**Product:** a strain wave gear reducer, ratio 100, for robot joints.

**Who needs it**
- Small robot builders who buy a few units at a time from our dealers.
- They have their own servo motor but no gear or bearing skills. The unit must arrive closed and greased, ready to bolt between motor and link.

**Targets**
- Input up to 4,800 rpm.
- Output torque 137 Nm rated and 333 Nm peak; it survives rare collisions of 600 Nm.
- The link has no other support: 310 Nm of tilting moment, from a side load of 3.1 kN.
- Backlash at the output: 10 arcsec at most.
- Life: 15,000 hours at rated torque and 2,000 rpm input.
- At most 3.6 kg, 155 mm across and 70 mm long.
- Indoor use in any position, with no grease outside.

**Must fit**
- Robot housing: 113 H7 bore, twelve M6 bolts on a 125 mm circle. Everything on the output side of the housing face passes through that bore.
- Motor adapter: 90 H7 bore, 3.5 mm deep; twelve M6 screws on a 104 mm circle into our unit; flat face.
- Motor shaft: 14 mm, 5 x 5 key, tapped end, own seal. Its bearings can locate what it carries and take the thrust. It may sit 0.1 mm off our axis.
- Robot link: 26 mm spigot, eight M10 screws on a 55 mm circle, 15 mm deep.

**Volume and cost**
- 3,000 a year.
- Works cost of 420 euros at most.

**Our shop**
- We are a precision gear and turning shop.
- Our grinders follow only rounds and flats.
- Two fitters assemble the whole year's output.

The designer's answer:

Positions x run along the axis from the end of the motor pilot, in mm.

**What the brief loads**

At 333 Nm the teeth, on a pitch circle of 82.5, carry 333/0.04125 = 8.1 kN, shared by two opposite zones. The motor gives 333/(100 × 0.7) = 4.8 Nm, if efficiency is 70 %. The output turns at 48 rpm at most. So hub and coupling are lightly loaded but fast, and the output side slow but heavily loaded; the flexible bearing between them gets both load and speed.

**Design decisions**

1. **A cup, with its base turned inward.** An oval wave generator bends a thin toothed cup into a rigid ring. The cup could end in an outward flange, like a hat. Its flexible base needs about 14.5 mm of radial width, so outward from the 81 barrel it would reach 110. That leaves 1.5 mm a side for screws inside the 113 bore. Turned inward, the base bolts to the output within a 52 boss.

2. **200 teeth in 202.** Each input turn moves the cup back by two teeth, which gives 100. The wave lifts the cup 0.45 over the balls. The round cup's tips measure 82.96 and the ring's 83, so the cup slides in at any angle, and the mesh is 0.45 − 0.02 = 0.43 deep over the balls. A standard module 0.4 hob, shifted outward, cuts the cup. The wall hinges at the diaphragm, so the mouth lifts more than the rear of the teeth. The cup's flanks taper by 0.44 and 0.35 degrees to bear along the ring's straight gaps.

3. **Thin where it bends.** The rim under the teeth is 0.8 thick, the wall and diaphragm 0.5. The wave tightens the rim's radius from 40.4 to 39.3, which bends it by 206,000 × 0.4 × (1/39.3 − 1/40.4) = 57 MPa, before the notch effect of the teeth. A rim twice as thick would see about twice that, two times per input turn. At peak torque the diaphragm's shear just outside the boss blend is 333,000/(2π × 28² × 0.5) = 135 MPa. We chose 42CrMo4 at 40 HRC for both; its fatigue under notches, torque and the diaphragm's own bending together has yet to be worked out.

4. **Screws for peak torque, dowels for collisions.** Eight M8 screws at 37 Nm pull about 23 kN each. On degreased faces they grip 8 × 23 × 0.125 × 20 = 460 Nm. That holds 333 Nm but not 600. Four 4 mm dowels on a 35 circle take the remaining 140 Nm, 2 kN each if they share it evenly, or 160 MPa in shear.

5. **One row of crossed rollers, cut into the output's own rings.** The cup ends at x = 42, which leaves 28 mm. Two deep-groove ball bearings would stand some 18 mm apart there and bear 310/0.018 = 17 kN each. Crossed rollers resist tilting across their 80 mm circle instead. The worst of 36 rollers sees 310/(9 × 0.707 × 0.04) = 1.2 kN from the moment and 0.5 kN from the side load. Over 4.5 mm of contact that is about 2,100 MPa, against a usual static limit of 4,000. A separate bought bearing would have to split the 5.25 mm between groove and screw holes into two thin walls, and costs more. So both grooves are ground straight into the 100Cr6 rings.

6. **A plug instead of a split ring.** A split would put a joint through the groove and let the screws disturb a roller preload of 0.003. The rollers go in through a 9 mm radial hole, closed by a pinned plug. Ring and plug are ground together, so the plug cannot stand proud, and they stay a pair.

7. **A cam that floats.** The motor shaft may be 0.1 off centre. A cam fixed to it would mesh 0.1 deeper on one side and shallower on the other. An Oldham slider lets the cam float 0.3 on the hub and centre itself in the cup. The price is play: two joints of 0.03 at 22.7 mm radius, divided by 100, make 5.5 arcsec at the output. With both slots at their widest it is 9.1.

8. **One iron body.** An aluminium body would save up to 0.9 kg but needs a separate tooth ring and a seat for it. The mass limit allows iron and the cost aim decides for it: one ductile iron casting carries teeth, pilots and threads. Its graphite also suits running against the harder cup. The flange is 138 across, just outside the M6 heads.

9. **Sealed outside the mesh.** A lip seal closes the output gap, a cap the centre bore, and O-rings the seam, plug and motor adapter. The adapter's threads are blind and lie outside its O-ring.

**How each piece is made**

- Circular spline: sand-cast, turned, drilled and broached. The mouth (85) and cavity (87) clear the tooth roots (84.25), so the broach runs through.
- Bearing rings: forged, turned, induction hardened on the tracks, ground.
- Flexspline: forged and hardened, drilled while its floor is thick, then turned thin, hobbed, ground over the tips and tumbled.
- Cam: turned and milled. Our grinders cannot follow its oval, so it is gauged and graded.
- Hub and clamp ring: turned from tempered bar. Slider and plug: turned, milled, hardened and ground.
- Bought: flexible bearing 60 x 80 x 12, rollers and spacers, seals, screws, dowels, pins, washers, circlip and transport cover.
- There are no cables or hoses; motor, brake and encoders belong to the robot.

**Assembly and service**

1. Pick a paired set of spline, cup and wave generator, and the grade of roller that the grooves call for.
2. Stand the output ring in the outer ring, feed in rollers and spacers, then plug and pin the hole. Press in the lip seal.
3. Press the dowels into the clamp ring. Degrease the joint, fit cup and clamp ring, tighten the eight screws and press in the cap.
4. Put the seam's dowel and O-ring on the spline. Slide the cup through the spline's teeth until dowel and spigot are home. Tighten sixteen M4 screws.
5. Press the flexible bearing on the cam. Stack slider, cam, washer and circlip on the hub.
6. Grease, and push the wave generator in while turning it. Check for two opposite mesh zones, lay in the adapter O-ring, run in and screw on the transport cover.

For service the wave generator comes out at the motor end.

**Check against the brief**

- Arrives closed, greased and ready to bolt on: open until the transport cover is drawn. The hub's end screw lies inside the cup. Behind a fixed centre cap it would force the user to take the wave generator out, fix it to the shaft and turn it back in. So the cap is soft rubber with a knob: the user pulls it out, tightens the end screw through the clamp ring's 20 mm bore and pushes the cap back before the link goes on. The motor end would stay open until the adapter covers it, so a transport cover, hollow over the pilot, closes it on the adapter's O-ring, with four M6 screws in the adapter's threads. It comes off when the motor goes on; it isn't in the model yet, and must also keep the wave generator from sliding out on the way.
- Ratio 100: met.
- 4,800 rpm input: to be tested.
- 137 and 333 Nm: the joint holds by calculation, with 460 Nm of grip; the cup's fatigue is not shown yet, and load sharing between the teeth is to be tested.
- 600 Nm collision: to be tested. Beyond 460 Nm the joint can slip until the dowels bear, which shifts the output's zero by some arc minutes (0.03/17.5 is 6 from mid-play, and twice that from stop to stop). The robot must then be zeroed again, which the buyers have yet to be asked about. How unevenly the dowels share the load must be calculated before release.
- 310 Nm tilting with 3.1 kN: met by calculation. At the seam the side load's arm is 110 mm, which makes 341 Nm. The most loaded seam screw sees 4 × 341/(16 × 0.104) = 820 N against about 5.6 kN of clamping.
- Backlash of 10 arcsec: to be tested. The coupling uses up to 9.1, so the teeth must add almost nothing. The tolerance of the tongues' width and any play of the shaft's key still have to be added to that sum, and the slots' bands tightened to suit. No single process holds their preload; it rests on pairing sets in steps of 0.004, so spline, cup and wave generator are replaced together.
- 15,000 hours: missed by calculation. The flexible bearing's basic life is estimated at only 4,600 hours; the rest depends on clean grease. Before release it needs larger balls, on a slimmer cam, to carry (15,000/4,600)^(1/3) = 1.48 times as much. The balls' size and number, the walls of the rings and the room left for the cam's slot have to be worked out with the bearing's maker; the model still has the smaller balls and the thicker cam. The crossed rollers' life under the side load, over 18 million output turns, also needs a calculation.
- Mass: met, about 3.2 kg of 3.6.
- Size: met, 138 across of 155 and 60.5 long of 70.
- Housing, adapter, shaft and link interfaces: met, by a 113 h7 pilot and twelve 6.6 holes on 125; a 90 h7 pilot 3 long and twelve M6 on 104; a 14 H7 hub with 5 mm keyway; a 26 H7 bore and eight M10 on 55, 15 deep. The 0.1 shaft offset lies within the 0.3 float.
- Grease kept in, in any position: to be tested.
- Two fitters for 3,000 units: to be tested. At 1,600 hours a year each, they have 2 × 1,600/3,000, or about one hour, per unit.
- Works cost: not costed; parts and shop time must be added up against the 420 euros before release. The one-piece iron body, the grooves cut into the rings, the standard hob and the bought flexible bearing serve it. The transport cover and the moulded centre cap add to it, and so will the stronger flexible bearing.

design.py (build123d, millimetres) builds the pieces and their assembly, and ends with product, the parts list, where each made piece names the folder of its shop programs. Its other words: bodies: what moves as one, the first standing still; joins: how the copies of a body hold; joints: a tree, each at 0 in the pose drawn; flexible: thin and springy; couples: gears, screws, belts and cables; order: each copy with the way it comes from, and how far; show: about six seconds of the product at work; stands: false if it is held, hung or bolted down; mounted: what a wall, door or bench holds; part_of: the larger machine; yearly: how many are made in a year; spec: the ratings, loads, sizes and flows of such a product; tolerances: datums, sizes and fits that matter, by piece.

FILE: design.py
"""Size 32 cup-type strain wave reducer, ratio 100, with crossed roller output bearing and Oldham input coupling.

The axis lies along x; every piece is built about its own z. The motor goes on the flanged end (x = 0) and turns the keyed hub.
Hub and slider turn the oval cam, whose flexible bearing bends the cup's 200 teeth into the 202 of the fixed circular spline in two
opposite zones. So the cup, and the output ring that it is bolted to, turn back by 1/100 of a turn for each turn of the hub.
The unit is sold bare: motor, brake, encoders, boards and cables belong to the host.
"""

from math import acos, cos, degrees, pi, radians, sin, sqrt, tan

from build123d import *


# Ratings at the output, N m; the input runs to 4800 rpm
RATED_TORQUE, PEAK_TORQUE, TILTING_MOMENT = 137, 333, 310
LOAD_ARM = 100  # mm from the rollers to the load that tilts the output

# Edges
EDGE = 0.5  # usual chamfer and lead-in
SMALL_EDGE = 0.3
ROOT = 0.4  # radius at the foot of a shoulder
PILOT_PLAY = 0.02  # comes off every spigot

# Circular spline: the flanged body
FLANGE_D, FLANGE_T = 138, 12
MOTOR_PILOT_D, MOTOR_PILOT_L = 90, 3  # h7, centres the motor adapter
PILOT_D, PILOT_L = 113, 5  # h7, centres the unit in its host
PILOT_BAND = 0.035  # h7 of ISO 286: both pilots may be so much under size
BARREL_D, BARREL_L = 112, 23  # length from the flange to the seam
SPIGOT_D, SPIGOT_L = 92, 3.5
CAVITY_D = 87
MOUNT_HOLES, MOUNT_HOLE_D, MOUNT_CIRCLE = 12, 6.6, 125  # for M6 bolts
MOTOR_HOLES, MOTOR_THREAD, MOTOR_CIRCLE = 12, 6, 104  # blind, and outside the adapter's O-ring
MOTOR_THREAD_L, MOTOR_DRILL_L = 10, 13
FLANGE_BACK = MOTOR_PILOT_L + FLANGE_T
SEAM = FLANGE_BACK + BARREL_L
AXIS_HEIGHT = FLANGE_D / 2

# O-rings: at seam and adapter squeezed by 23 %, on the loading plug by 20 %; each fills three quarters of its gland
CORD, GLAND_W, GLAND_DEPTH = 1.5, 2, 1.15
ADAPTER_RING_D, ADAPTER_GLAND_D = 90, 91  # the ring is stretched onto the gland's inner wall
PLUG_RING_D, PLUG_CORD, PLUG_GLAND_D, PLUG_GLAND_W, PLUG_GLAND_AT = 7, 1, 7.4, 1.3, 47  # between raceway and pin

RATIO = 100
CUP_TEETH, RING_TEETH = 2 * RATIO, 2 * RATIO + 2
MODULE, PRESSURE_ANGLE, SHIFT = 0.4, 20, 3.25
WAVE = 0.45  # the cam lifts the cup by this on each side, over the balls
# The cup's wall hinges at the diaphragm, so the mesh lifts 0.55 at its front and 0.35 at its rear, and is 0.53 to 0.33 deep.
# The cup's teeth taper toward the mouth against this, so that they bear on the ring's straight gaps along the face; behind their crest they fall away.
FRONT_TAPER, REAR_TAPER = 0.44, 0.35  # degrees on each flank, before and behind the knee
KNEE_AT, CREST_AT = 8, 13.5  # from the cup's mouth
CUP_ROOT_D = MODULE * (CUP_TEETH + 2 * SHIFT - 2.5)
CUP_TIP_D, RING_TIP_D, RING_ROOT_D = 82.96, 83, 84.25  # the round cup slides through the ring's tips in any position
TIP_RELIEF, TIP_RELIEF_D = 0.08, 83.24  # off each flank of the ring's tips: teeth come in with 0.1 or more to spare for wind-up
MESH_PRELOAD = 0.003  # off the width of the ring's gaps, so that both flanks touch and the mesh has no backlash
SET_GRADE = 0.004  # ring, cup and wave generator are gauged, sorted in these steps of diameter, and paired for that preload
RING_TEETH_AT, RING_TEETH_W = 2, 14  # centred on the balls
MOUTH_D = 85  # relief in front of the ring's teeth

# Flexspline
CUP_AT, CUP_L, CUP_BORE = 0.5, 41.5, 80  # the bore is H7, a sliding fit on the flexible bearing
CUP_WALL, DIAPHRAGM_T, CUP_CORNER = 0.5, 0.5, 2
CUP_TEETH_W, CUP_RUN_OUT = 15, 4
CUP_LEAD_D, CUP_LEAD_L = 81.8, 1.5  # the cone that leads the cup into the ring's tips
CUP_HRC = 40  # the blank is quenched and tempered before it is cut
BOSS_D, BOSS_T, BOSS_BLEND = 52, 3.2, 2
CENTRE_BORE = 26  # H7, through cup and output ring
CUP_SCREWS, CUP_THREAD, CUP_SCREW_L, CUP_HOLE_D, CUP_CIRCLE = 8, 8, 16, 9, 40
CUP_THREAD_L, CUP_DRILL_L = 11, 14
CLAMP_D, CLAMP_T, CLAMP_ROUND, CLAMP_HOLE_D = 56, 4, 2.5, 8.5  # its round rim leaves the diaphragm free
CLAMP_SPIGOT_L, CLAMP_BORE = 6, 20
DIAPHRAGM_AT = CUP_AT + CUP_L - BOSS_T
CLAMP_AT = DIAPHRAGM_AT - CLAMP_T

# Crossed roller bearing
RING_L = 17
STEP_D, STEP_L = 96, 4.5  # holds the lip seal
RECESS_L = 4  # takes the spline's spigot
RING_SCREWS, RING_THREAD, RING_SCREW_L, RING_HOLE_D, RING_CIRCLE = 16, 4, 25, 4.5, 104
RING_THREAD_L, RING_DRILL_L = 8.5, 11
RING_SCREW_START = 180 / RING_SCREWS
LOCK_WASHER_D, LOCK_WASHER_BORE, LOCK_WASHER_T = 7, 4.1, 1.2  # DIN 7980 M4
OUTPUT_AT, OUTPUT_L, OUTPUT_D = CUP_AT + CUP_L, 18.5, 78
OUTPUT_HOLES, OUTPUT_THREAD, OUTPUT_CIRCLE = 8, 10, 55
OUTPUT_THREAD_L, OUTPUT_DRILL_L = 15, 17.3  # blind with a flat floor, so that no grease gets out
OUTPUT_START = 180 / OUTPUT_HOLES
ROLLERS, ROLLER_D, ROLLER_L, ROLLER_CIRCLE, ROLLER_AT = 36, 6, 5.8, 80, 48
ROLLER_PRELOAD, ROLLER_GRADE = 0.003, 0.001  # the ground grooves are gauged, and take the grade of roller that is so much too large
INNER_LAND_D, OUTER_LAND_D = 79, 81
VEE = (ROLLER_D - ROLLER_PRELOAD) / sqrt(2)  # from a roller's centre to the point of either groove
RELIEF_W, RELIEF_DEPTH = 1.1, 4.5  # at the point of each groove; depth from the roller circle
SPACER_D, SPACER_L, SPACER_WEB, SPACER_SADDLE = 4.5, 1.5, 0.9, 3.1  # the webs leave 1.7 of slack in the whole row
SPACER_CIRCLE = 79.1  # where neighbouring rollers come nearest
SEAL_D, SEAL_W = 88, 5  # lip seal 78 x 88 x 5, a thin series for such bearings outside DIN 3760
SEAT_DEPTH, SEAT_LEAD_L, SEAT_LEAD_ANGLE = 5.5, 1, 15  # the seal's seat, to DIN 3760
TRACK_LEAD, TRACK_LEAD_ANGLE, TRACK_ROUND = 4.5, 30, 2  # the rounded cone that opens the lip starts so far under the track, to ISO 6194
CAP_W, CAP_FLOOR, CAP_KNOB_D, CAP_NECK_D = 6.5, 2.5, 10, 7  # rubber centre cap 26 x 6.5: by its knob the user draws it out to reach the hub's end screw
SEAL_AT = SEAM + RING_L + STEP_L - SEAT_DEPTH
SEAT_MOUTH_D = SEAL_D + 2 * SEAT_LEAD_L * tan(radians(SEAT_LEAD_ANGLE))
TRACK_START = SEAL_AT - OUTPUT_AT - EDGE
TRACK_END = OUTPUT_L - TRACK_LEAD / 2 / tan(radians(TRACK_LEAD_ANGLE))
OUTPUT_FACE = OUTPUT_AT + OUTPUT_L

# Loading plug. It is pinned into its ring before their raceway is ground, and stays with that ring
PLUG_D, PLUG_PLAY, PLUG_ANGLE, PLUG_SUNK = 9, 0.02, 90, 0.5  # on the far side
HEAD_D, HEAD_T, HEAD_FLATS, HEAD_NECK_D = 13, 1.5, 11, 8.4  # the head stops it and the flats clock it
POCKET_L, POCKET_W, POCKET_CORNER = 14, 11.1, 3.5  # for the head
ENTRY_D, ENTRY_AT, ENTRY_ANGLE = 9.6, 48.6, 30  # the loading hole is this wide until the O-ring is past the pin's holes, then leads it in
PULLER_THREAD, PULLER_THREAD_L, PULLER_DRILL_L = 3, 2.8, 4  # takes the handle that puts it in and draws it out
PLUG_PIN_L, PLUG_PIN_TAPER, PLUG_PIN_AT = 16, 1 / 50, 50.5  # ISO 2339 taper pin, tight in ring and plug alike
DRIFT_D, DRIFT_L = 3.2, 1.6  # clears the pin's small end, from where it is driven out
HEAD_AT = BARREL_D / 2 - PLUG_SUNK - HEAD_T

# Dowel in the seam, ISO 2338
PIN_D, PIN_TIGHT, PIN_FREE = 3, 2.98, 3.03  # the pin, and the reamed holes that grip and that clear it
DOWEL_L, DOWEL_IN = 10, 5
DOWEL_DRILL_L = 6.5
SEAM_DOWEL_ANGLE = 180

# Dowels in the cup's boss, ISO 8734. They take the part of a momentary overload that the screws' grip does not
CUP_DOWELS, CUP_DOWEL_D, CUP_DOWEL_L, CUP_DOWEL_CIRCLE = 4, 4, 14, 35
CUP_DOWEL_TIGHT, CUP_DOWEL_CLOSE, CUP_DOWEL_DRILL_L = 3.98, 4.03, 8.5  # reamed: tight in the clamp ring, close in boss and output ring
CUP_DOWEL_POSITION = 0.015  # the zone for each of their holes

# Wave generator
FLEX_BORE, FLEX_W, FLEX_INNER_W = 60, 12, 9  # flexible bearing 60 x 80 x 12
BALLS, BALL_D, GROOVE_R, GROOVE_DEPTH = 23, 7.144, 3.71, 0.55
BALL_CIRCLE = (FLEX_BORE + CUP_BORE) / 2
CAGE_T, CAGE_FRONT, CAGE_BACK, POCKET_PLAY = 3.4, 2, 5.2, 0.1
CAM_AT, CAM_W = 4, 10.5
CAM_PRESS = 0.02  # swells the thin inner ring by just the bearing's radial clearance, so it adds nothing to the lift
CAM_SHOULDER_D, CAM_SHOULDER_W = 62.5, 1
CAM_HOLES, CAM_HOLE_D, CAM_HOLE_CIRCLE = 4, 8, 44  # lightening holes
BALLS_AT = CAM_AT + CAM_W - CAM_SHOULDER_W - FLEX_INNER_W / 2
HUB_D, HUB_L, HUB_FLANGE_T = 26, 22, 3.3
SHAFT_D, KEY_W, KEY_OVER = 14, 5, 16.3  # 14 H7 motor shaft with a DIN 6885 key 5 x 5
FLOAT = 0.3  # of cam and slider on the hub
COUPLING_D, SLIDER_T, FIN_D, FIN_T = 46, 4, 68, 1.5
TONGUE_W, TONGUE_H, TONGUE_INNER_D, TONGUE_PLAY = 8, 3, 35, 0.03
CAM_SLOT_BAND, HUB_SLOT_BAND = 0.009, 0.011  # plus or minus, on each flank of the slots: their play is the unit's backlash
SLOT_DEPTH, SLOT_OUTER_D, SLOT_INNER_D, SLOT_CORNER = 3.3, 52, 29, 2.5
SLOT_LEAD = 0.8  # clears the unground roots of the tongues, so that the slider seats flat
SHIM_D, SHIM_T = 37, 1  # DIN 988 26 x 37 x 1
CLIP_T, CLIP_GROOVE_D, CLIP_GROOVE_W, CLIP_BACK, CLIP_LUG = 1.2, 24.9, 1.3, 3.1, 4.5  # DIN 471 26 x 1.2
CLIP_GROOVE_AT = CAM_AT - SHIM_T - CLIP_GROOVE_W
SLIDER_AT = CAM_AT + CAM_W

PITCH = {3: 0.5, 4: 0.7, 6: 1, 8: 1.25, 10: 1.5}  # ISO coarse threads
DRILL_POINT = 140
ON_FLOOR = (Align.CENTER, Align.CENTER, Align.MIN)
HANGING = (Align.CENTER, Align.CENTER, Align.MAX)


def polar(radius, angle):
    return radius * cos(radians(angle)), radius * sin(radians(angle))


def half_section(corners):
    """What a turned piece is revolved from. A corner is (diameter, z), or (diameter, z, "C" or "R", size) with a chamfer or a radius."""
    with BuildSketch(Plane.XZ) as section:
        with BuildLine():
            Polyline([(d / 2, z) for d, z, *_ in corners], close=True)
        make_face()
        for d, z, kind, size in sorted((c for c in corners if len(c) == 4), key=lambda c: c[3]):
            corner = section.vertices().sort_by_distance((d / 2, z, 0))[0]
            (chamfer if kind == "C" else fillet)(corner, size)
    return section.sketch


def vee_groove(land_d, z, way, stock=0):
    """Corners of a roller groove at z, in rising z: way is 1 in the outer ring and -1 in the inner. Its flanks stand proud by stock."""
    point = VEE - stock * sqrt(2)
    mouth = point - abs(land_d - ROLLER_CIRCLE) / 2
    half = [(land_d, mouth), (ROLLER_CIRCLE + way * (2 * point - RELIEF_W), RELIEF_W / 2), (ROLLER_CIRCLE + way * 2 * RELIEF_DEPTH, RELIEF_W / 2)]
    return [(d, z - w) for d, w in half] + [(d, z + w) for d, w in reversed(half)]


def oval_arcs(d):
    """Centre, radius and middle angle of the four arcs of the wave's oval. It is as long round as a circle of d, with its long axis on x."""
    shift = WAVE / (1 - sqrt(0.5))
    return [(polar(way * shift, angle), d / 2 - way * shift * sqrt(0.5), angle) for angle, way in ((0, 1), (90, -1), (180, 1), (270, -1))]


def oval_line(d):
    with BuildLine() as line:
        for centre, radius, angle in oval_arcs(d):
            CenterArc(centre, radius, angle - 45, 90)
    return line.wire()


def oval_band(outer_d, inner_d):
    return Face(oval_line(outer_d), [oval_line(inner_d)])


def ball_places():
    track = oval_line(BALL_CIRCLE)
    return [track.position_at((k / BALLS + 1 / 8) % 1) for k in range(BALLS)]


def thinning(z):
    """What the taper takes off a tooth's width at z from the cup's mouth, at the hob's reference circle."""
    front, rear = tan(radians(FRONT_TAPER)), tan(radians(REAR_TAPER))
    return 2 * (rear * abs(CREST_AT - z) + (front - rear) * (CREST_AT - min(z, KNEE_AT)))


def tooth_width(d, z):
    """Of a tooth of the round cup, at the diameter d and at z from the mouth."""
    involute = lambda angle: tan(angle) - angle
    hob = radians(PRESSURE_ANGLE)
    flank = acos(MODULE * CUP_TEETH * cos(hob) / d)
    return d * ((pi / 2 + 2 * SHIFT * tan(hob) - thinning(z) / MODULE) / CUP_TEETH + involute(hob) - involute(flank))


def cup_tooth_gap(z):
    """The section of the cup's first tooth gap at z from its mouth."""
    outer_d = CUP_TIP_D + MODULE / 4
    flank = [(d / 2, degrees(tooth_width(d, z) / d)) for d in (CUP_ROOT_D, (CUP_ROOT_D + outer_d) / 2, outer_d)]
    near, far = [polar(r, angle) for r, angle in flank], [polar(r, 360 / CUP_TEETH - angle) for r, angle in flank]
    with BuildSketch(Plane.XY.offset(z)) as gap:
        with BuildLine():
            ThreePointArc(near)
            Line(near[-1], far[-1])
            ThreePointArc(far[::-1])
            Line(far[0], near[0])
        make_face()
    return gap.sketch


def ring_teeth_outline():
    """Corners of the ring's gaps: the cup's tooth over the balls, lifted by the wave, and opened at the ring's tips by their relief."""
    half = lambda d, relief: degrees((tooth_width(d - 2 * WAVE, BALLS_AT - CUP_AT) - MESH_PRELOAD + 2 * relief) / d)
    flank = [(d / 2, half(d, relief)) for d, relief in ((RING_TIP_D, TIP_RELIEF), (TIP_RELIEF_D, 0), (CUP_TIP_D + 2 * WAVE, 0), (RING_ROOT_D, 0))]
    gap = [(r, -angle) for r, angle in flank] + flank[::-1]
    return [polar(r, 360 * k / RING_TEETH + angle) for k in range(RING_TEETH) for r, angle in gap]


def taper_hole_d(z):
    """Of the hole for the plug's pin, at z from the seam."""
    return PIN_TIGHT + PLUG_PIN_TAPER * (z - (RING_L - PLUG_PIN_L) / 2)


def blind_hole(d, depth, thread=0, thread_depth=0):
    """A drilled hole down from z = 0 with its point; a thread stands in it at its major diameter."""
    mouth = [(thread, 0), (thread, -thread_depth), (d, -thread_depth)] if thread else [(d, 0)]
    point = d / 2 / tan(radians(DRILL_POINT / 2))
    with BuildPart() as hole:
        revolve(half_section([(0, 0), *mouth, (d, -depth), (0, -depth - point)]), Axis.Z)
    return hole.part


def tap_drill(thread):
    return round(thread - PITCH[thread] + 0.01, 1)


def tapped_hole(thread, thread_depth, drill_depth):
    return blind_hole(tap_drill(thread), drill_depth, thread, thread_depth)


def facing_motor(z):
    """A face at z that looks toward the motor."""
    return Plane((0, 0, z), x_dir=(1, 0, 0), z_dir=(0, 0, -1))


def make_circular_spline():
    teeth_end = RING_TEETH_AT + RING_TEETH_W
    spigot_d = SPIGOT_D - PILOT_PLAY
    section = half_section([
        (MOUTH_D, 0, "C", SMALL_EDGE), (MOTOR_PILOT_D, 0, "C", EDGE), (MOTOR_PILOT_D, MOTOR_PILOT_L, "R", ROOT),
        (FLANGE_D, MOTOR_PILOT_L, "C", EDGE), (FLANGE_D, FLANGE_BACK, "C", EDGE), (PILOT_D, FLANGE_BACK, "R", ROOT),
        (PILOT_D, FLANGE_BACK + PILOT_L), (BARREL_D, FLANGE_BACK + PILOT_L + EDGE), (BARREL_D, SEAM, "C", SMALL_EDGE),
        (spigot_d, SEAM, "R", ROOT), (spigot_d, SEAM + SPIGOT_L, "C", EDGE), (CAVITY_D, SEAM + SPIGOT_L, "C", EDGE),
        (CAVITY_D, teeth_end + (CAVITY_D - RING_TIP_D) / 2), (RING_TIP_D, teeth_end),
        (RING_TIP_D, RING_TEETH_AT + (MOUTH_D - RING_TIP_D) / 4), (MOUTH_D, RING_TEETH_AT)])
    motor_hole = tapped_hole(MOTOR_THREAD, MOTOR_THREAD_L, MOTOR_DRILL_L)
    ring_hole = tapped_hole(RING_THREAD, RING_THREAD_L, RING_DRILL_L)
    dowel_hole = blind_hole(PIN_TIGHT, DOWEL_DRILL_L)
    with BuildPart() as spline:
        revolve(section, Axis.Z)
        with Locations(facing_motor(MOTOR_PILOT_L)):
            with PolarLocations(MOUNT_CIRCLE / 2, MOUNT_HOLES):
                Cylinder(MOUNT_HOLE_D / 2, FLANGE_T, align=HANGING, mode=Mode.SUBTRACT)
            with PolarLocations(MOTOR_CIRCLE / 2, MOTOR_HOLES, 180 / MOTOR_HOLES):
                add(motor_hole, mode=Mode.SUBTRACT)
        with BuildSketch(Plane.XY.offset(MOTOR_PILOT_L)):  # gland of the adapter's O-ring
            Circle(ADAPTER_GLAND_D / 2 + GLAND_W)
            Circle(ADAPTER_GLAND_D / 2, mode=Mode.SUBTRACT)
        extrude(amount=GLAND_DEPTH, mode=Mode.SUBTRACT)
        with Locations((0, 0, SEAM)):
            with PolarLocations(RING_CIRCLE / 2, RING_SCREWS, RING_SCREW_START):
                add(ring_hole, mode=Mode.SUBTRACT)
            with Locations(polar(RING_CIRCLE / 2, SEAM_DOWEL_ANGLE)):
                add(dowel_hole, mode=Mode.SUBTRACT)
        tooth_gaps = Face(Wire.make_polygon(ring_teeth_outline()))
        extrude(tooth_gaps, SEAM, dir=(0, 0, 1), mode=Mode.SUBTRACT)
    return spline.part


def make_outer_ring():
    top, groove_z = RING_L + STEP_L, ROLLER_AT - SEAM
    gland_d = SPIGOT_D + 2 * GLAND_W
    section = half_section([
        (gland_d, 0), (BARREL_D, 0, "C", SMALL_EDGE), (BARREL_D, RING_L, "C", EDGE), (STEP_D, RING_L, "R", ROOT),
        (STEP_D, top, "C", SMALL_EDGE), (SEAT_MOUTH_D, top), (SEAL_D, top - SEAT_LEAD_L), (SEAL_D, top - SEAT_DEPTH, "R", ROOT),
        (OUTER_LAND_D, top - SEAT_DEPTH, "C", SMALL_EDGE), *reversed(vee_groove(OUTER_LAND_D, groove_z, 1)),
        (OUTER_LAND_D, RECESS_L, "C", SMALL_EDGE), (SPIGOT_D, RECESS_L, "R", ROOT), (SPIGOT_D, GLAND_DEPTH, "C", SMALL_EDGE),
        (gland_d, GLAND_DEPTH, "R", ROOT)])
    dowel_hole, drift_hole = blind_hole(PIN_FREE, DOWEL_DRILL_L), blind_hole(DRIFT_D, DRIFT_L)
    pocket_floor = Plane((*polar(HEAD_AT, PLUG_ANGLE), groove_z), x_dir=(*polar(1, PLUG_ANGLE - 90), 0), z_dir=(*polar(1, PLUG_ANGLE), 0))
    with BuildPart() as ring:
        revolve(section, Axis.Z)
        with PolarLocations(RING_CIRCLE / 2, RING_SCREWS, RING_SCREW_START):
            Hole(RING_HOLE_D / 2)
        with Locations(polar(PLUG_PIN_AT, PLUG_ANGLE)):  # for the plug's pin
            Cone(taper_hole_d(0) / 2, taper_hole_d(RING_L) / 2, RING_L, align=ON_FLOOR, mode=Mode.SUBTRACT)
        with Locations(facing_motor(0)):
            with Locations(polar(PLUG_PIN_AT, -PLUG_ANGLE)):
                add(drift_hole, mode=Mode.SUBTRACT)
            with Locations(polar(RING_CIRCLE / 2, -SEAM_DOWEL_ANGLE)):
                add(dowel_hole, mode=Mode.SUBTRACT)
        with BuildSketch(pocket_floor):  # pocket for the plug's head
            RectangleRounded(POCKET_L, POCKET_W, POCKET_CORNER)
        extrude(amount=HEAD_T + PLUG_SUNK, mode=Mode.SUBTRACT)
        with BuildSketch(pocket_floor.offset(HEAD_T + PLUG_SUNK)):  # its lead-in
            RectangleRounded(POCKET_L + 2 * SMALL_EDGE, POCKET_W + 2 * SMALL_EDGE, POCKET_CORNER + SMALL_EDGE)
        extrude(amount=-SMALL_EDGE, taper=45, mode=Mode.SUBTRACT)
        with Locations(pocket_floor):  # entry of the loading hole
            CounterSinkHole(ENTRY_D / 2, PLUG_D / 2 + EDGE, HEAD_AT - ENTRY_AT, counter_sink_angle=90)
        with Locations(pocket_floor.offset(ENTRY_AT - HEAD_AT)):  # loading hole, with a lead-in for the O-ring
            CounterSinkHole(PLUG_D / 2, ENTRY_D / 2, ENTRY_AT, counter_sink_angle=2 * ENTRY_ANGLE)
    return ring.part


def make_loading_plug():
    """Lies along x, with its origin on the bearing's axis, so that its groove continues the outer ring's."""
    nose, top, shank_d, groove_z = OUTER_LAND_D / 2, HEAD_AT + HEAD_T, PLUG_D - PLUG_PLAY, ROLLER_AT - SEAM
    gland_start, gland_end, neck = PLUG_GLAND_AT - PLUG_GLAND_W / 2, PLUG_GLAND_AT + PLUG_GLAND_W / 2, HEAD_AT - PLUG_GLAND_W
    section = half_section([
        (0, nose), (shank_d, nose, "C", SMALL_EDGE), (shank_d, gland_start), (PLUG_GLAND_D, gland_start), (PLUG_GLAND_D, gland_end), (shank_d, gland_end),
        (shank_d, neck), (HEAD_NECK_D, neck), (HEAD_NECK_D, HEAD_AT), (HEAD_D, HEAD_AT), (HEAD_D, top, "C", SMALL_EDGE), (0, top)])
    raceway = half_section([(0, -PLUG_D), (OUTER_LAND_D, -PLUG_D), *vee_groove(OUTER_LAND_D, 0, 1), (OUTER_LAND_D, PLUG_D), (0, PLUG_D)])
    puller_hole = tapped_hole(PULLER_THREAD, PULLER_THREAD_L, PULLER_DRILL_L)
    with BuildPart() as plug:
        revolve(Rot(Y=90) * section, Axis.X)
        with BuildSketch(Plane.YZ.offset(HEAD_AT)):  # flats
            with GridLocations(0, HEAD_FLATS + HEAD_T, 1, 2):
                Rectangle(HEAD_D, HEAD_T)
        extrude(amount=HEAD_T, mode=Mode.SUBTRACT)
        revolve(raceway, Axis.Z, mode=Mode.SUBTRACT)
        with Locations((PLUG_PIN_AT, 0, -groove_z)):  # for the pin
            Cone(taper_hole_d(0) / 2, taper_hole_d(RING_L) / 2, RING_L, align=ON_FLOOR, mode=Mode.SUBTRACT)
        with Locations(Plane.YZ.offset(top)):
            add(puller_hole, mode=Mode.SUBTRACT)
    return plug.part


def make_output_ring():
    section = half_section([
        (CENTRE_BORE, 0, "C", EDGE), (INNER_LAND_D, 0, "C", SMALL_EDGE), *vee_groove(INNER_LAND_D, ROLLER_AT - OUTPUT_AT, -1),
        (INNER_LAND_D, TRACK_START - EDGE), (OUTPUT_D, TRACK_START), (OUTPUT_D, TRACK_END, "R", TRACK_ROUND), (OUTPUT_D - TRACK_LEAD, OUTPUT_L),
        (CENTRE_BORE, OUTPUT_L, "C", EDGE)])
    cup_hole = tapped_hole(CUP_THREAD, CUP_THREAD_L, CUP_DRILL_L)
    dowel_hole = blind_hole(CUP_DOWEL_CLOSE, CUP_DOWEL_DRILL_L)
    with BuildPart() as ring:
        revolve(section, Axis.Z)
        with Locations((0, 0, OUTPUT_L)), PolarLocations(OUTPUT_CIRCLE / 2, OUTPUT_HOLES, OUTPUT_START):
            CounterBoreHole(tap_drill(OUTPUT_THREAD) / 2, OUTPUT_THREAD / 2, OUTPUT_THREAD_L, OUTPUT_DRILL_L)
        with Locations(facing_motor(0)):
            with PolarLocations(CUP_CIRCLE / 2, CUP_SCREWS):
                add(cup_hole, mode=Mode.SUBTRACT)
            with PolarLocations(CUP_DOWEL_CIRCLE / 2, CUP_DOWELS, -OUTPUT_START):
                add(dowel_hole, mode=Mode.SUBTRACT)
    return ring.part


def make_flexspline():
    # At work the wave generator bends the cup 0.45 out into mesh on the cam's long axis, and 0.45 in on the short one.
    # It is drawn round, as it is made and put in, so its tips stand 0.02 inside the ring's all round
    floor, barrel_d = CUP_L - BOSS_T, CUP_BORE + 2 * CUP_WALL
    section = half_section([
        (CUP_BORE, 0, "C", SMALL_EDGE), (CUP_LEAD_D, 0), (CUP_TIP_D, CUP_LEAD_L), (CUP_TIP_D, CUP_TEETH_W),
        (barrel_d, CUP_TEETH_W + CUP_RUN_OUT), (barrel_d, floor + DIAPHRAGM_T, "R", CUP_CORNER + CUP_WALL),
        (BOSS_D, floor + DIAPHRAGM_T, "R", BOSS_BLEND), (BOSS_D, CUP_L, "C", SMALL_EDGE), (CENTRE_BORE, CUP_L, "C", SMALL_EDGE),
        (CENTRE_BORE, floor, "C", EDGE), (CUP_BORE, floor, "R", CUP_CORNER)])
    sections = [cup_tooth_gap(z) for z in (0, KNEE_AT, CREST_AT, CUP_TEETH_W + CUP_RUN_OUT)]
    with BuildPart() as tooth_gap:
        loft(sections, ruled=True)
    with BuildPart() as cup:
        revolve(section, Axis.Z)
        with PolarLocations(CUP_CIRCLE / 2, CUP_SCREWS):
            Hole(CUP_HOLE_D / 2)
        with PolarLocations(CUP_DOWEL_CIRCLE / 2, CUP_DOWELS, OUTPUT_START):
            Hole(CUP_DOWEL_CLOSE / 2)
        with PolarLocations(0, CUP_TEETH):
            add(tooth_gap.part, mode=Mode.SUBTRACT)
    return cup.part


def make_clamp_ring():
    spigot_d, top = CENTRE_BORE - PILOT_PLAY, CLAMP_T + CLAMP_SPIGOT_L
    section = half_section([
        (CLAMP_BORE, 0, "C", SMALL_EDGE), (CLAMP_D, 0, "C", SMALL_EDGE), (CLAMP_D, CLAMP_T, "R", CLAMP_ROUND),
        (spigot_d, CLAMP_T, "R", ROOT), (spigot_d, top, "C", EDGE), (CLAMP_BORE, top, "C", SMALL_EDGE)])
    with BuildPart() as ring:
        revolve(section, Axis.Z)
        with PolarLocations(CUP_CIRCLE / 2, CUP_SCREWS):
            Hole(CLAMP_HOLE_D / 2)
        with PolarLocations(CUP_DOWEL_CIRCLE / 2, CUP_DOWELS, OUTPUT_START):
            Hole(CUP_DOWEL_TIGHT / 2)
    return ring.part


def make_cam():
    seat_w, bore = CAM_W - CAM_SHOULDER_W, HUB_D + 2 * FLOAT
    blank = half_section([(bore, 0, "C", SMALL_EDGE), (CAM_SHOULDER_D, 0), (CAM_SHOULDER_D, CAM_W, "C", SMALL_EDGE), (bore, CAM_W, "C", SMALL_EDGE)])
    with BuildPart() as cam:
        revolve(blank, Axis.Z)
        extrude(oval_band(CUP_BORE, FLEX_BORE + CAM_PRESS), seat_w, dir=(0, 0, 1), mode=Mode.SUBTRACT)
        chamfer(cam.faces().sort_by(Axis.Z)[0].outer_wire().edges(), EDGE)
        with BuildSketch(Plane.XY.offset(CAM_W)):  # slot for the slider's tongues
            RectangleRounded(SLOT_OUTER_D, TONGUE_W, SLOT_CORNER)
        extrude(amount=-SLOT_DEPTH, mode=Mode.SUBTRACT)
        with BuildSketch(Plane.XY.offset(CAM_W)):  # its lead-in
            RectangleRounded(SLOT_OUTER_D + 2 * SLOT_LEAD, TONGUE_W + 2 * SLOT_LEAD, SLOT_CORNER + SLOT_LEAD)
        extrude(amount=-SLOT_LEAD, taper=45, mode=Mode.SUBTRACT)
        with PolarLocations(CAM_HOLE_CIRCLE / 2, CAM_HOLES, 180 / CAM_HOLES):
            Hole(CAM_HOLE_D / 2)
    return cam.part


def make_slider():
    """Oldham slider: tongues along x for the cam and along y for the hub. Its fin keeps the ball cage in."""
    bore, fin_z, top = HUB_D + 2 * FLOAT, (SLIDER_T - FIN_T) / 2, SLIDER_T + TONGUE_H
    section = half_section([
        (bore, 0, "C", SMALL_EDGE), (TONGUE_INNER_D, 0, "R", ROOT), (TONGUE_INNER_D, -TONGUE_H), (COUPLING_D, -TONGUE_H, "C", SMALL_EDGE),
        (COUPLING_D, fin_z, "R", ROOT), (FIN_D, fin_z, "C", SMALL_EDGE), (FIN_D, fin_z + FIN_T, "C", SMALL_EDGE), (COUPLING_D, fin_z + FIN_T, "R", ROOT),
        (COUPLING_D, top, "C", SMALL_EDGE), (TONGUE_INNER_D, top), (TONGUE_INNER_D, SLIDER_T, "R", ROOT), (bore, SLIDER_T, "C", SMALL_EDGE)])
    with BuildPart() as slider:
        revolve(section, Axis.Z)
        for across, z in ((Plane.YZ, -TONGUE_H), (Plane.XZ, top)):  # each rim is cut away on both sides of its tongues
            with BuildSketch(across):
                with Locations((0, z)), GridLocations(COUPLING_D / 2 + TONGUE_W - TONGUE_PLAY, 0, 2, 1):
                    RectangleRounded(COUPLING_D / 2, 2 * TONGUE_H, EDGE)
            extrude(amount=FIN_D / 2, both=True, mode=Mode.SUBTRACT)
    return slider.part


def make_hub():
    shoulder, groove_end = HUB_L - HUB_FLANGE_T, CLIP_GROOVE_AT + CLIP_GROOVE_W
    section = half_section([
        (SHAFT_D, 0, "C", EDGE), (HUB_D, 0, "C", EDGE), (HUB_D, CLIP_GROOVE_AT), (CLIP_GROOVE_D, CLIP_GROOVE_AT),
        (CLIP_GROOVE_D, groove_end), (HUB_D, groove_end), (HUB_D, shoulder, "R", ROOT), (COUPLING_D, shoulder, "C", SMALL_EDGE),
        (COUPLING_D, HUB_L, "C", SMALL_EDGE), (SHAFT_D, HUB_L, "C", EDGE)])
    with BuildPart() as hub:
        revolve(section, Axis.Z)
        with BuildSketch(Plane.XY.offset(shoulder)):  # notches for the slider's tongues
            with PolarLocations(SLOT_INNER_D / 2, 2, 90):
                RectangleRounded(COUPLING_D / 2, TONGUE_W, SLOT_CORNER, align=(Align.MIN, Align.CENTER))
        extrude(amount=HUB_FLANGE_T, mode=Mode.SUBTRACT)
        with BuildSketch(Plane.XY.offset(shoulder)):  # their lead-ins
            with PolarLocations(SLOT_INNER_D / 2 - SLOT_LEAD, 2, 90):
                RectangleRounded(COUPLING_D / 2, TONGUE_W + 2 * SLOT_LEAD, SLOT_CORNER + SLOT_LEAD, align=(Align.MIN, Align.CENTER))
        extrude(amount=SLOT_LEAD, taper=45, mode=Mode.SUBTRACT)
        with BuildSketch():  # keyway
            Rectangle(KEY_OVER - SHAFT_D / 2, KEY_W, align=(Align.MIN, Align.CENTER))
        extrude(amount=HUB_L, mode=Mode.SUBTRACT)
    return hub.part


# Bought pieces


def make_flexible_inner_ring():
    """Oval, as it sits on the cam."""
    bottom_d = BALL_CIRCLE - BALL_D
    track = oval_line(bottom_d + 2 * GROOVE_R)
    with BuildPart() as ring:
        extrude(oval_band(bottom_d + 2 * GROOVE_DEPTH, FLEX_BORE), FLEX_INNER_W / 2, both=True)
        with BuildSketch(Plane(track @ 0, z_dir=track % 0)):
            Circle(GROOVE_R)
        sweep(path=track, mode=Mode.SUBTRACT)
    return ring.part


def make_flexible_outer_ring():
    # It turns with the cup and is drawn round like it, so the balls stand 0.45 into it where they really press it out
    bottom_d = BALL_CIRCLE + BALL_D
    with BuildPart() as ring:
        Cylinder(CUP_BORE / 2, FLEX_W)
        chamfer(ring.edges().filter_by(GeomType.CIRCLE), EDGE)
        Hole(bottom_d / 2 - GROOVE_DEPTH)
        Torus(bottom_d / 2 - GROOVE_R, GROOVE_R, mode=Mode.SUBTRACT)
    return ring.part


def make_ball():
    with BuildPart() as ball:
        Sphere(BALL_D / 2)
    return ball.part


def make_cage():
    places = ball_places()
    with BuildPart() as cage:
        extrude(Pos(Z=-CAGE_FRONT) * oval_band(BALL_CIRCLE + CAGE_T, BALL_CIRCLE - CAGE_T), CAGE_FRONT + CAGE_BACK, dir=(0, 0, 1))
        with Locations(places):
            Sphere(BALL_D / 2 + POCKET_PLAY, mode=Mode.SUBTRACT)
    return cage.part


def make_roller():
    with BuildPart() as roller:
        Cylinder(ROLLER_D / 2, ROLLER_L)
        chamfer(roller.edges().filter_by(GeomType.CIRCLE), SMALL_EDGE)
    return roller.part


def make_spacer():
    """A disc with a saddle for a roller on each face, the two at right angles."""
    with BuildPart() as spacer:
        Cylinder(SPACER_D / 2, SPACER_L)
        for side, turn in ((1, (0, 90, 0)), (-1, (90, 0, 0))):
            with Locations((0, 0, side * (SPACER_WEB / 2 + SPACER_SADDLE))):
                Cylinder(SPACER_SADDLE, ROLLER_D, rotation=turn, mode=Mode.SUBTRACT)
    return spacer.part


def make_lip_seal():
    """Open toward the rollers; rim and lip are drawn a little into the seat and the track that they press on."""
    case, rim_grip, lip_grip = 1, 0.3, 0.8
    section = half_section([
        (SEAL_D + rim_grip, 0, "C", EDGE), (SEAL_D + rim_grip, SEAL_W, "C", SMALL_EDGE), (OUTPUT_D + case / 2, SEAL_W), (OUTPUT_D + case, SEAL_W - 1.5 * case),
        (OUTPUT_D - lip_grip, case), (OUTPUT_D + case, case / 4), (OUTPUT_D + 3 * case, case / 4), (OUTPUT_D + 3 * case, SEAL_W - 1.5 * case, "R", EDGE),
        (SEAL_D - 3 * case, SEAL_W - 1.5 * case, "R", EDGE), (SEAL_D - 3 * case, 0)])
    with BuildPart() as seal:
        revolve(section, Axis.Z)
    return seal.part


def make_centre_cap():
    """Drawn a little into the bore that it presses on. Its knob ends level with the rim, clear of the link's spigot."""
    wall, d, head = 2, CENTRE_BORE + 0.6, (CAP_FLOOR + CAP_W) / 2
    section = half_section([
        (0, 0), (d, 0, "C", EDGE), (d, CAP_W, "C", SMALL_EDGE), (d - 2 * wall, CAP_W), (d - 2 * wall, CAP_FLOOR, "R", EDGE),
        (CAP_NECK_D, CAP_FLOOR, "R", EDGE), (CAP_NECK_D, head), (CAP_KNOB_D, head), (CAP_KNOB_D, CAP_W, "C", SMALL_EDGE), (0, CAP_W)])
    with BuildPart() as cap:
        revolve(section, Axis.Z)
    return cap.part


def make_o_ring(bore, cord=CORD):
    with BuildPart() as ring:
        Torus((bore + cord) / 2, cord / 2)
    return ring.part


def make_screw(d, length, head_d, key):
    """ISO 4762; the head is d high."""
    section = half_section([(0, -length), (d, -length, "C", d / 12), (d, 0), (head_d, 0, "R", d / 16), (head_d, d, "R", d / 8), (0, d)])
    with BuildPart() as screw:
        revolve(section, Axis.Z)
        with BuildSketch(Plane.XY.offset(d)):
            RegularPolygon(key / 2, 6, major_radius=False)
        extrude(amount=-0.55 * d, mode=Mode.SUBTRACT)
    return screw.part


def make_lock_washer():
    """Pressed flat."""
    with BuildPart() as washer:
        with BuildSketch():
            Circle(LOCK_WASHER_D / 2)
            Circle(LOCK_WASHER_BORE / 2, mode=Mode.SUBTRACT)
            Rectangle(LOCK_WASHER_D, SMALL_EDGE, align=(Align.MAX, Align.CENTER), mode=Mode.SUBTRACT)
        extrude(amount=LOCK_WASHER_T)
    return washer.part


def make_dowel(d=PIN_D, length=DOWEL_L):
    with BuildPart() as dowel:
        Cylinder(d / 2, length, align=ON_FLOOR)
        chamfer(dowel.edges().filter_by(GeomType.CIRCLE), SMALL_EDGE)
    return dowel.part


def make_plug_pin():
    with BuildPart() as pin:
        Cone(PIN_D / 2, (PIN_D + PLUG_PIN_TAPER * PLUG_PIN_L) / 2, PLUG_PIN_L, align=ON_FLOOR)
        chamfer(pin.edges().filter_by(GeomType.CIRCLE), SMALL_EDGE)
    return pin.part


def make_thrust_washer():
    with BuildPart() as washer:
        Cylinder(SHIM_D / 2, SHIM_T, align=ON_FLOOR)
        Hole(HUB_D / 2 + 0.05)
    return washer.part


def make_circlip():
    eye_r, off_centre = (CLIP_GROOVE_D + CLIP_LUG) / 2, CLIP_BACK / 4
    with BuildPart() as clip:
        with BuildSketch():
            with Locations((-off_centre, 0)):
                Circle(CLIP_GROOVE_D / 2 + CLIP_BACK - off_centre)
            with PolarLocations(eye_r, 2, -13, 52):
                Circle(CLIP_LUG / 2 + EDGE)
                Circle(1, mode=Mode.SUBTRACT)
            Circle(CLIP_GROOVE_D / 2, mode=Mode.SUBTRACT)
            Rectangle(HUB_D, CLIP_BACK, align=(Align.MIN, Align.CENTER), mode=Mode.SUBTRACT)
        extrude(amount=CLIP_T)
    return clip.part


def at(x, radius=0, angle=0):
    """A place x along the unit's axis, radius off it at angle (0 is down, 90 the far side), with z toward the output."""
    return Location((x, 0, AXIS_HEIGHT), (0, 90, 0)) * Rot(Z=angle) * Pos(X=radius)


ROLLER_STEP = 360 / ROLLERS
ring_screw_angles = [RING_SCREW_START + 360 * k / RING_SCREWS for k in range(RING_SCREWS)]
cup_screw_angles = [360 * k / CUP_SCREWS for k in range(CUP_SCREWS)]
cup_dowel_angles = [OUTPUT_START + 360 * k / CUP_DOWELS for k in range(CUP_DOWELS)]
roller_angles = [PLUG_ANGLE + (k - ROLLERS // 2 + 1) * ROLLER_STEP for k in range(ROLLERS)]
roller_ways = [(-1) ** k for k in range(ROLLERS)]


def roller_place(angle, way):
    return at(ROLLER_AT, ROLLER_CIRCLE / 2, angle) * Rot(Y=45 * way)


def spacer_place(angle, way):
    """Between that roller and the one before it, square to both."""
    return at(ROLLER_AT, SPACER_CIRCLE / 2, angle - ROLLER_STEP / 2) * Rot(X=-way * ROLLER_STEP / 2) * Rot(Y=45 * way) * Rot(X=90)

if __name__ == "__main__":
    ring_screw, cup_screw = make_screw(RING_THREAD, RING_SCREW_L, 7, 3), make_screw(CUP_THREAD, CUP_SCREW_L, 13, 6)
    roller, spacer, ball, dowel, lock_washer = make_roller(), make_spacer(), make_ball(), make_dowel(), make_lock_washer()
    cup_dowel = make_dowel(CUP_DOWEL_D, CUP_DOWEL_L)
    assembly = Compound(children=[
        at(0) * make_circular_spline(),  # Circular spline-1
        at(MOTOR_PILOT_L + GLAND_DEPTH - CORD / 2) * make_o_ring(ADAPTER_RING_D),  # Adapter O-ring-1
        at(SEAM + GLAND_DEPTH / 2) * make_o_ring(SPIGOT_D),  # Seam O-ring-1
        at(SEAM - DOWEL_IN, RING_CIRCLE / 2, SEAM_DOWEL_ANGLE) * dowel,  # Dowel-1
        at(SEAM) * make_outer_ring(),  # Bearing outer ring-1
        *[at(SEAM + RING_L, RING_CIRCLE / 2, angle) * lock_washer for angle in ring_screw_angles],  # Lock washer
        *[at(SEAM + RING_L + LOCK_WASHER_T, RING_CIRCLE / 2, angle) * ring_screw for angle in ring_screw_angles],  # Ring screw
        at(ROLLER_AT, 0, PLUG_ANGLE) * make_loading_plug(),  # Loading plug-1
        at(ROLLER_AT, PLUG_GLAND_AT, PLUG_ANGLE) * Rot(Y=90) * make_o_ring(PLUG_RING_D, PLUG_CORD),  # Plug O-ring-1
        at(SEAM + (RING_L - PLUG_PIN_L) / 2, PLUG_PIN_AT, PLUG_ANGLE) * make_plug_pin(),  # Plug pin-1
        *[roller_place(angle, way) * roller for angle, way in zip(roller_angles, roller_ways)],  # Roller
        *[spacer_place(angle, way) * spacer for angle, way in zip(roller_angles, roller_ways)],  # Roller spacer
        at(SEAL_AT) * make_lip_seal(),  # Lip seal-1
        at(OUTPUT_AT) * make_output_ring(),  # Output ring-1
        *[at(CLAMP_AT + SMALL_EDGE, CUP_DOWEL_CIRCLE / 2, angle) * cup_dowel for angle in cup_dowel_angles],  # Cup dowel
        at(CUP_AT) * make_flexspline(),  # Flexspline-1
        at(CLAMP_AT) * make_clamp_ring(),  # Clamp ring-1
        *[at(CLAMP_AT, CUP_CIRCLE / 2, angle) * Rot(X=180) * cup_screw for angle in cup_screw_angles],  # Cup screw
        at(CLAMP_AT + CLAMP_T + CLAMP_SPIGOT_L) * make_centre_cap(),  # Centre cap-1
        at(0) * make_hub(),  # Input hub-1
        at(SLIDER_AT) * make_slider(),  # Coupling slider-1
        at(CAM_AT) * make_cam(),  # Cam-1
        at(CAM_AT - SHIM_T) * make_thrust_washer(),  # Thrust washer-1
        at(CLIP_GROOVE_AT) * make_circlip(),  # Circlip-1
        at(BALLS_AT) * make_flexible_inner_ring(),  # Flexible bearing inner ring-1
        *[at(BALLS_AT) * Pos(place) * ball for place in ball_places()],  # Flexible bearing ball
        at(BALLS_AT) * make_cage(),  # Flexible bearing cage-1
        at(BALLS_AT) * make_flexible_outer_ring(),  # Flexible bearing outer ring-1
    ])


def copies(name, count):
    return [f"{name}-{k + 1}" for k in range(count)]


def put(names, side, travel):
    """A step along the axis: side is -1 from the motor's end and 1 from the output's."""
    return {"put": names, "from": [side, 0, 0], "travel": travel}


def roller_loading():
    """Rollers and spacers go in at the loading hole and are pushed round the groove to either side, the farthest first."""
    turns = {f"Roller-{k + 1}": PLUG_ANGLE - angle for k, angle in enumerate(roller_angles)}
    turns |= {f"Roller spacer-{k + 1}": PLUG_ANGLE - angle + ROLLER_STEP / 2 for k, angle in enumerate(roller_angles)}
    *first, last = sorted(turns, key=lambda name: -abs(turns[name]))
    way_in = {"from": [0, 1, 0], "travel": 25}
    make_room = {name: [0, 0, -0.6 if turns[name] > 0 else 0.6] for name in first[-2:]}  # the row's slack
    return [*({"put": [name], **way_in, "turn": {"at": CENTRE, "axis": AXIS, "angle": turns[name]}} for name in first), {"put": [last], **way_in, "aside": make_room}]


def cup_dowel_tolerances(face_z, centre_z, holes_z, size="H7"):
    """The dowels' holes are placed from the clamped face and the centre bore or spigot."""
    holes = [{"at": [*polar(CUP_DOWEL_CIRCLE / 2, angle), holes_z], "size": size, "position": CUP_DOWEL_POSITION} for angle in cup_dowel_angles]
    return {"datums": [[*polar(CUP_CIRCLE / 2, -OUTPUT_START), face_z], [CENTRE_BORE / 2, 0, centre_z]], "features": holes}


AXIS, CENTRE = [1, 0, 0], [ROLLER_AT, 0, AXIS_HEIGHT]
FLEXIBLE_BEARING = f"flexible ball bearing 60 x 80 x 12, radial clearance {CAM_PRESS}"
flexible_bearing = ["Flexible bearing inner ring-1", *copies("Flexible bearing ball", BALLS), "Flexible bearing cage-1", "Flexible bearing outer ring-1"]
cup_dowels = copies("Cup dowel", CUP_DOWELS)
slot_flanks = [(way * (TONGUE_INNER_D + COUPLING_D) / 4, side * TONGUE_W / 2) for way in (1, -1) for side in (1, -1)]  # where the tongues bear: along, across

product = {
    "name": "Strain wave reducer, size 32, ratio 100",
    "yearly": 3000,
    "pieces": {
        "Circular spline": {"folder": "circular_spline", "material": "ductile iron", "finish": "bright steel"},  # pearlitic, EN-GJS-700-2: its graphite runs on the harder cup
        "Bearing outer ring": {"folder": "outer_ring", "material": "bearing steel 100Cr6", "finish": "bright steel"},
        "Loading plug": {"folder": "loading_plug", "material": "bearing steel 100Cr6", "finish": "bright steel"},
        "Output ring": {"folder": "output_ring", "material": "bearing steel 100Cr6", "finish": "bright steel"},
        "Flexspline": {"folder": "flexspline", "material": "alloy steel 42CrMo4", "finish": "bright steel", "flexible": True},
        "Clamp ring": {"folder": "clamp_ring", "material": "alloy steel 42CrMo4", "finish": "bright steel"},
        "Cam": {"folder": "cam", "material": "alloy steel 42CrMo4", "finish": "bright steel"},
        "Coupling slider": {"folder": "slider", "material": "alloy steel 42CrMo4", "finish": "bright steel"},
        "Input hub": {"folder": "hub", "material": "alloy steel 42CrMo4", "finish": "bright steel"},
        "Flexible bearing inner ring": {"bought": FLEXIBLE_BEARING, "material": "bearing steel 100Cr6", "finish": "bright steel"},
        "Flexible bearing ball": {"bought": FLEXIBLE_BEARING, "material": "bearing steel 100Cr6", "finish": "chrome"},
        "Flexible bearing cage": {"bought": FLEXIBLE_BEARING, "material": "PA6-GF30", "finish": "black plastic"},
        "Flexible bearing outer ring": {"bought": FLEXIBLE_BEARING, "material": "bearing steel 100Cr6", "finish": "bright steel"},
        "Roller": {"bought": f"bearing roller {ROLLER_D} x {ROLLER_L}, hardened and ground, in grades of {ROLLER_GRADE}", "material": "bearing steel 100Cr6", "finish": "chrome"},
        "Roller spacer": {"bought": "spacer for 6 mm crossed rollers", "material": "PA6", "finish": "white plastic"},
        "Ring screw": {"bought": f"ISO4762 M{RING_THREAD}x{RING_SCREW_L}", "finish": "zinc steel"},  # class 12.9 in zinc flake, at 4.5 N m
        "Lock washer": {"bought": "spring lock washer DIN 7980 M4", "material": "spring steel", "finish": "blackened steel"},
        "Cup screw": {"bought": f"ISO4762 M{CUP_THREAD}x{CUP_SCREW_L}", "finish": "blackened steel"},  # class 12.9 with threadlocker, at 37 N m
        "Dowel": {"bought": f"ISO2338 {PIN_D}x{DOWEL_L}"},
        "Cup dowel": {"bought": f"hardened dowel pin ISO 8734 {CUP_DOWEL_D} x {CUP_DOWEL_L}", "material": "bearing steel 100Cr6", "finish": "bright steel"},
        "Plug pin": {"bought": f"taper pin ISO 2339 {PIN_D} x {PLUG_PIN_L}", "material": "steel C45", "finish": "bright steel"},
        "Thrust washer": {"bought": "shim ring DIN 988 26 x 37 x 1", "material": "spring steel", "finish": "bright steel"},
        "Circlip": {"bought": "circlip DIN 471 26 x 1.2", "material": "spring steel", "finish": "blackened steel", "flexible": True},
        "Lip seal": {"bought": "rotary shaft lip seal 78 x 88 x 5 NBR", "material": "rubber NBR", "finish": "black rubber"},
        "Centre cap": {"bought": "moulded sealing cap 26 x 6.5 NBR with knob", "material": "rubber NBR", "finish": "black rubber"},
        "Seam O-ring": {"bought": f"ORING {SPIGOT_D}x{CORD}", "material": "rubber NBR"},
        "Plug O-ring": {"bought": f"ORING {PLUG_RING_D}x{PLUG_CORD}", "material": "rubber NBR"},
        "Adapter O-ring": {"bought": f"ORING {ADAPTER_RING_D}x{CORD}", "material": "rubber NBR"},
    },
    # Rollers and spacers are counted with the housing, but go round at half the output's speed
    # Balls and cage are counted with the wave generator, but go round at about 0.45 of its speed; slider and cam float on the hub
    "bodies": {
        "housing": ["Circular spline-1"],
        "output": ["Output ring-1", *cup_dowels, "Flexspline-1", "Clamp ring-1", *copies("Cup screw", CUP_SCREWS), "Centre cap-1", flexible_bearing[-1]],
        "wave generator": ["Input hub-1", "Coupling slider-1", "Cam-1", "Thrust washer-1", "Circlip-1", *flexible_bearing[:-1]],
    },
    "joins": [
        ["Dowel-1", "Circular spline-1", "press"],
        *[[dowel, "Clamp ring-1", "press"] for dowel in cup_dowels],
        ["Plug pin-1", "Bearing outer ring-1", "press"],
        ["Plug pin-1", "Loading plug-1", "press"],
        ["Lip seal-1", "Bearing outer ring-1", "press"],
        ["Centre cap-1", "Output ring-1", "press"],
        ["Flexible bearing inner ring-1", "Cam-1", "press"],
        ["Circlip-1", "Input hub-1", "snap"],
        ["Adapter O-ring-1", "Circular spline-1", "press"],
    ],
    "joints": [
        # The input has no bearing in the housing: it runs in the motor's bearings, and the cam in the cup
        {"name": "input", "type": "hinge", "on": "housing", "moves": "wave generator", "at": [BALLS_AT, 0, AXIS_HEIGHT], "axis": AXIS},
        {"name": "output", "type": "hinge", "on": "housing", "moves": "output", "at": CENTRE, "axis": AXIS},
    ],
    # The teeth that mesh are the cup's and the circular spline's; the cam drives them through its flexible bearing
    "couples": [{"follows": "output", "drive": "input", "ratio": (CUP_TEETH - RING_TEETH) / CUP_TEETH, "between": ["Flexspline-1", "Cam-1"]}],
    # Circular spline, flexspline and the cam with its bearing come as one set, paired by their grades.
    "order": [
        {"put": ["Circular spline-1"]},
        put(["Dowel-1"], 1, 15),
        put(["Seam O-ring-1"], 1, 10),
        {"group": "clamp", "steps": [{"put": ["Clamp ring-1"]}, put(cup_dowels, 1, 15)]},
        {"group": "plug", "steps": [{"put": ["Loading plug-1"]}, {"put": ["Plug O-ring-1"], "from": [0, -1, 0], "travel": 10}]},  # stretched over the plug's nose
        {"group": "output bearing", "steps": [
            {"put": ["Bearing outer ring-1"]},
            put(["Output ring-1"], 1, 25),
            *roller_loading(),  # all of the one grade that the gauged grooves call for
            {"put": ["@plug"], "from": [0, 1, 0], "travel": 25},  # by a handle in its thread, down to its head
            put(["Plug pin-1"], 1, 25),
            put(["Lip seal-1"], 1, 12),
            put(["Flexspline-1"], -1, 15),  # boss and ring face are degreased: they drive by friction
            put(["@clamp"], -1, 50),
            put(copies("Cup screw", CUP_SCREWS), -1, 60),
            put(["Centre cap-1"], 1, 20),
        ]},
        put(["@output bearing"], 1, 50),  # the round cup slides through the ring's tips, and guides dowel and spigot home
        put(copies("Lock washer", RING_SCREWS), 1, 10),
        put(copies("Ring screw", RING_SCREWS), 1, 35),
        {"group": "cam with bearing", "steps": [{"put": ["Cam-1"]}, put(flexible_bearing, -1, 20)]},
        {"group": "wave generator", "steps": [
            {"put": ["Input hub-1"]},
            put(["Coupling slider-1"], -1, 30),
            put(["@cam with bearing"], -1, 25),
            put(["Thrust washer-1"], -1, 10),
            put(["Circlip-1"], -1, 10),
        ]},
        put(["@wave generator"], -1, 35),  # greased, and turned as it goes in, which bends the cup oval
        put(["Adapter O-ring-1"], -1, 10),
    ],
    "show": [
        {"move": {"input": 720}, "seconds": 2},
        {"move": {"input": 180 * RATIO}, "seconds": 3, "steady": True},
        {"move": {"input": 90 * RATIO}, "seconds": 1.5},
    ],
    "tolerances": {
        "Circular spline": {"features": [
            {"at": [MOTOR_PILOT_D / 2, 0, MOTOR_PILOT_L / 2], "size": "h7"}, {"at": [PILOT_D / 2, 0, FLANGE_BACK + PILOT_L / 2], "size": "h7"}]},
        "Cam": {"features": [{"at": [along, across, CAM_W - SLOT_DEPTH / 2], "place": CAM_SLOT_BAND} for along, across in slot_flanks[:2]]},
        "Input hub": {"features": [{"at": [across, along, HUB_L - HUB_FLANGE_T / 2], "place": HUB_SLOT_BAND} for along, across in slot_flanks]},
        "Clamp ring": cup_dowel_tolerances(CLAMP_T, CLAMP_T + CLAMP_SPIGOT_L / 2, CLAMP_T / 2),
        "Flexspline": cup_dowel_tolerances(CUP_L, CUP_L - BOSS_T / 2, CUP_L - BOSS_T / 2),
        "Output ring": cup_dowel_tolerances(0, OUTPUT_L / 2, CUP_DOWEL_DRILL_L / 2, [0, 0.02]),
    },
    "stands": False,
    # The spline is bolted into the host. The hub is not fixed but turns with the motor's shaft, whose key and end screw hold it
    "mounted": ["Circular spline-1", "Input hub-1"],
    "part_of": "robot joint with its servo motor",
    "spec": {
        "size": [OUTPUT_FACE, FLANGE_D, FLANGE_D],
        "grams": 3200,
        "mates": [
            ["Circular spline-1", f"PCD {MOUNT_CIRCLE}"], ["Circular spline-1", f"PCD {MOTOR_CIRCLE}"], ["Circular spline-1", f"M{MOTOR_THREAD}"],
            ["Output ring-1", f"PCD {OUTPUT_CIRCLE}"], ["Output ring-1", f"M{OUTPUT_THREAD}"]],
        "work": [{"drive": "input", "by": "motor", "out": "output", "travel": 360 / RATIO, "newtons": 1000 * RATED_TORQUE}],
        "loads": [
            {"joint": "output", "newton_metres": PEAK_TORQUE},
            {"on": "Output ring-1", "newtons": 1000 * TILTING_MOMENT / LOAD_ARM, "way": [0, 0, -1], "at": [ROLLER_AT + LOAD_ARM, 0, AXIS_HEIGHT]}],
    },
}
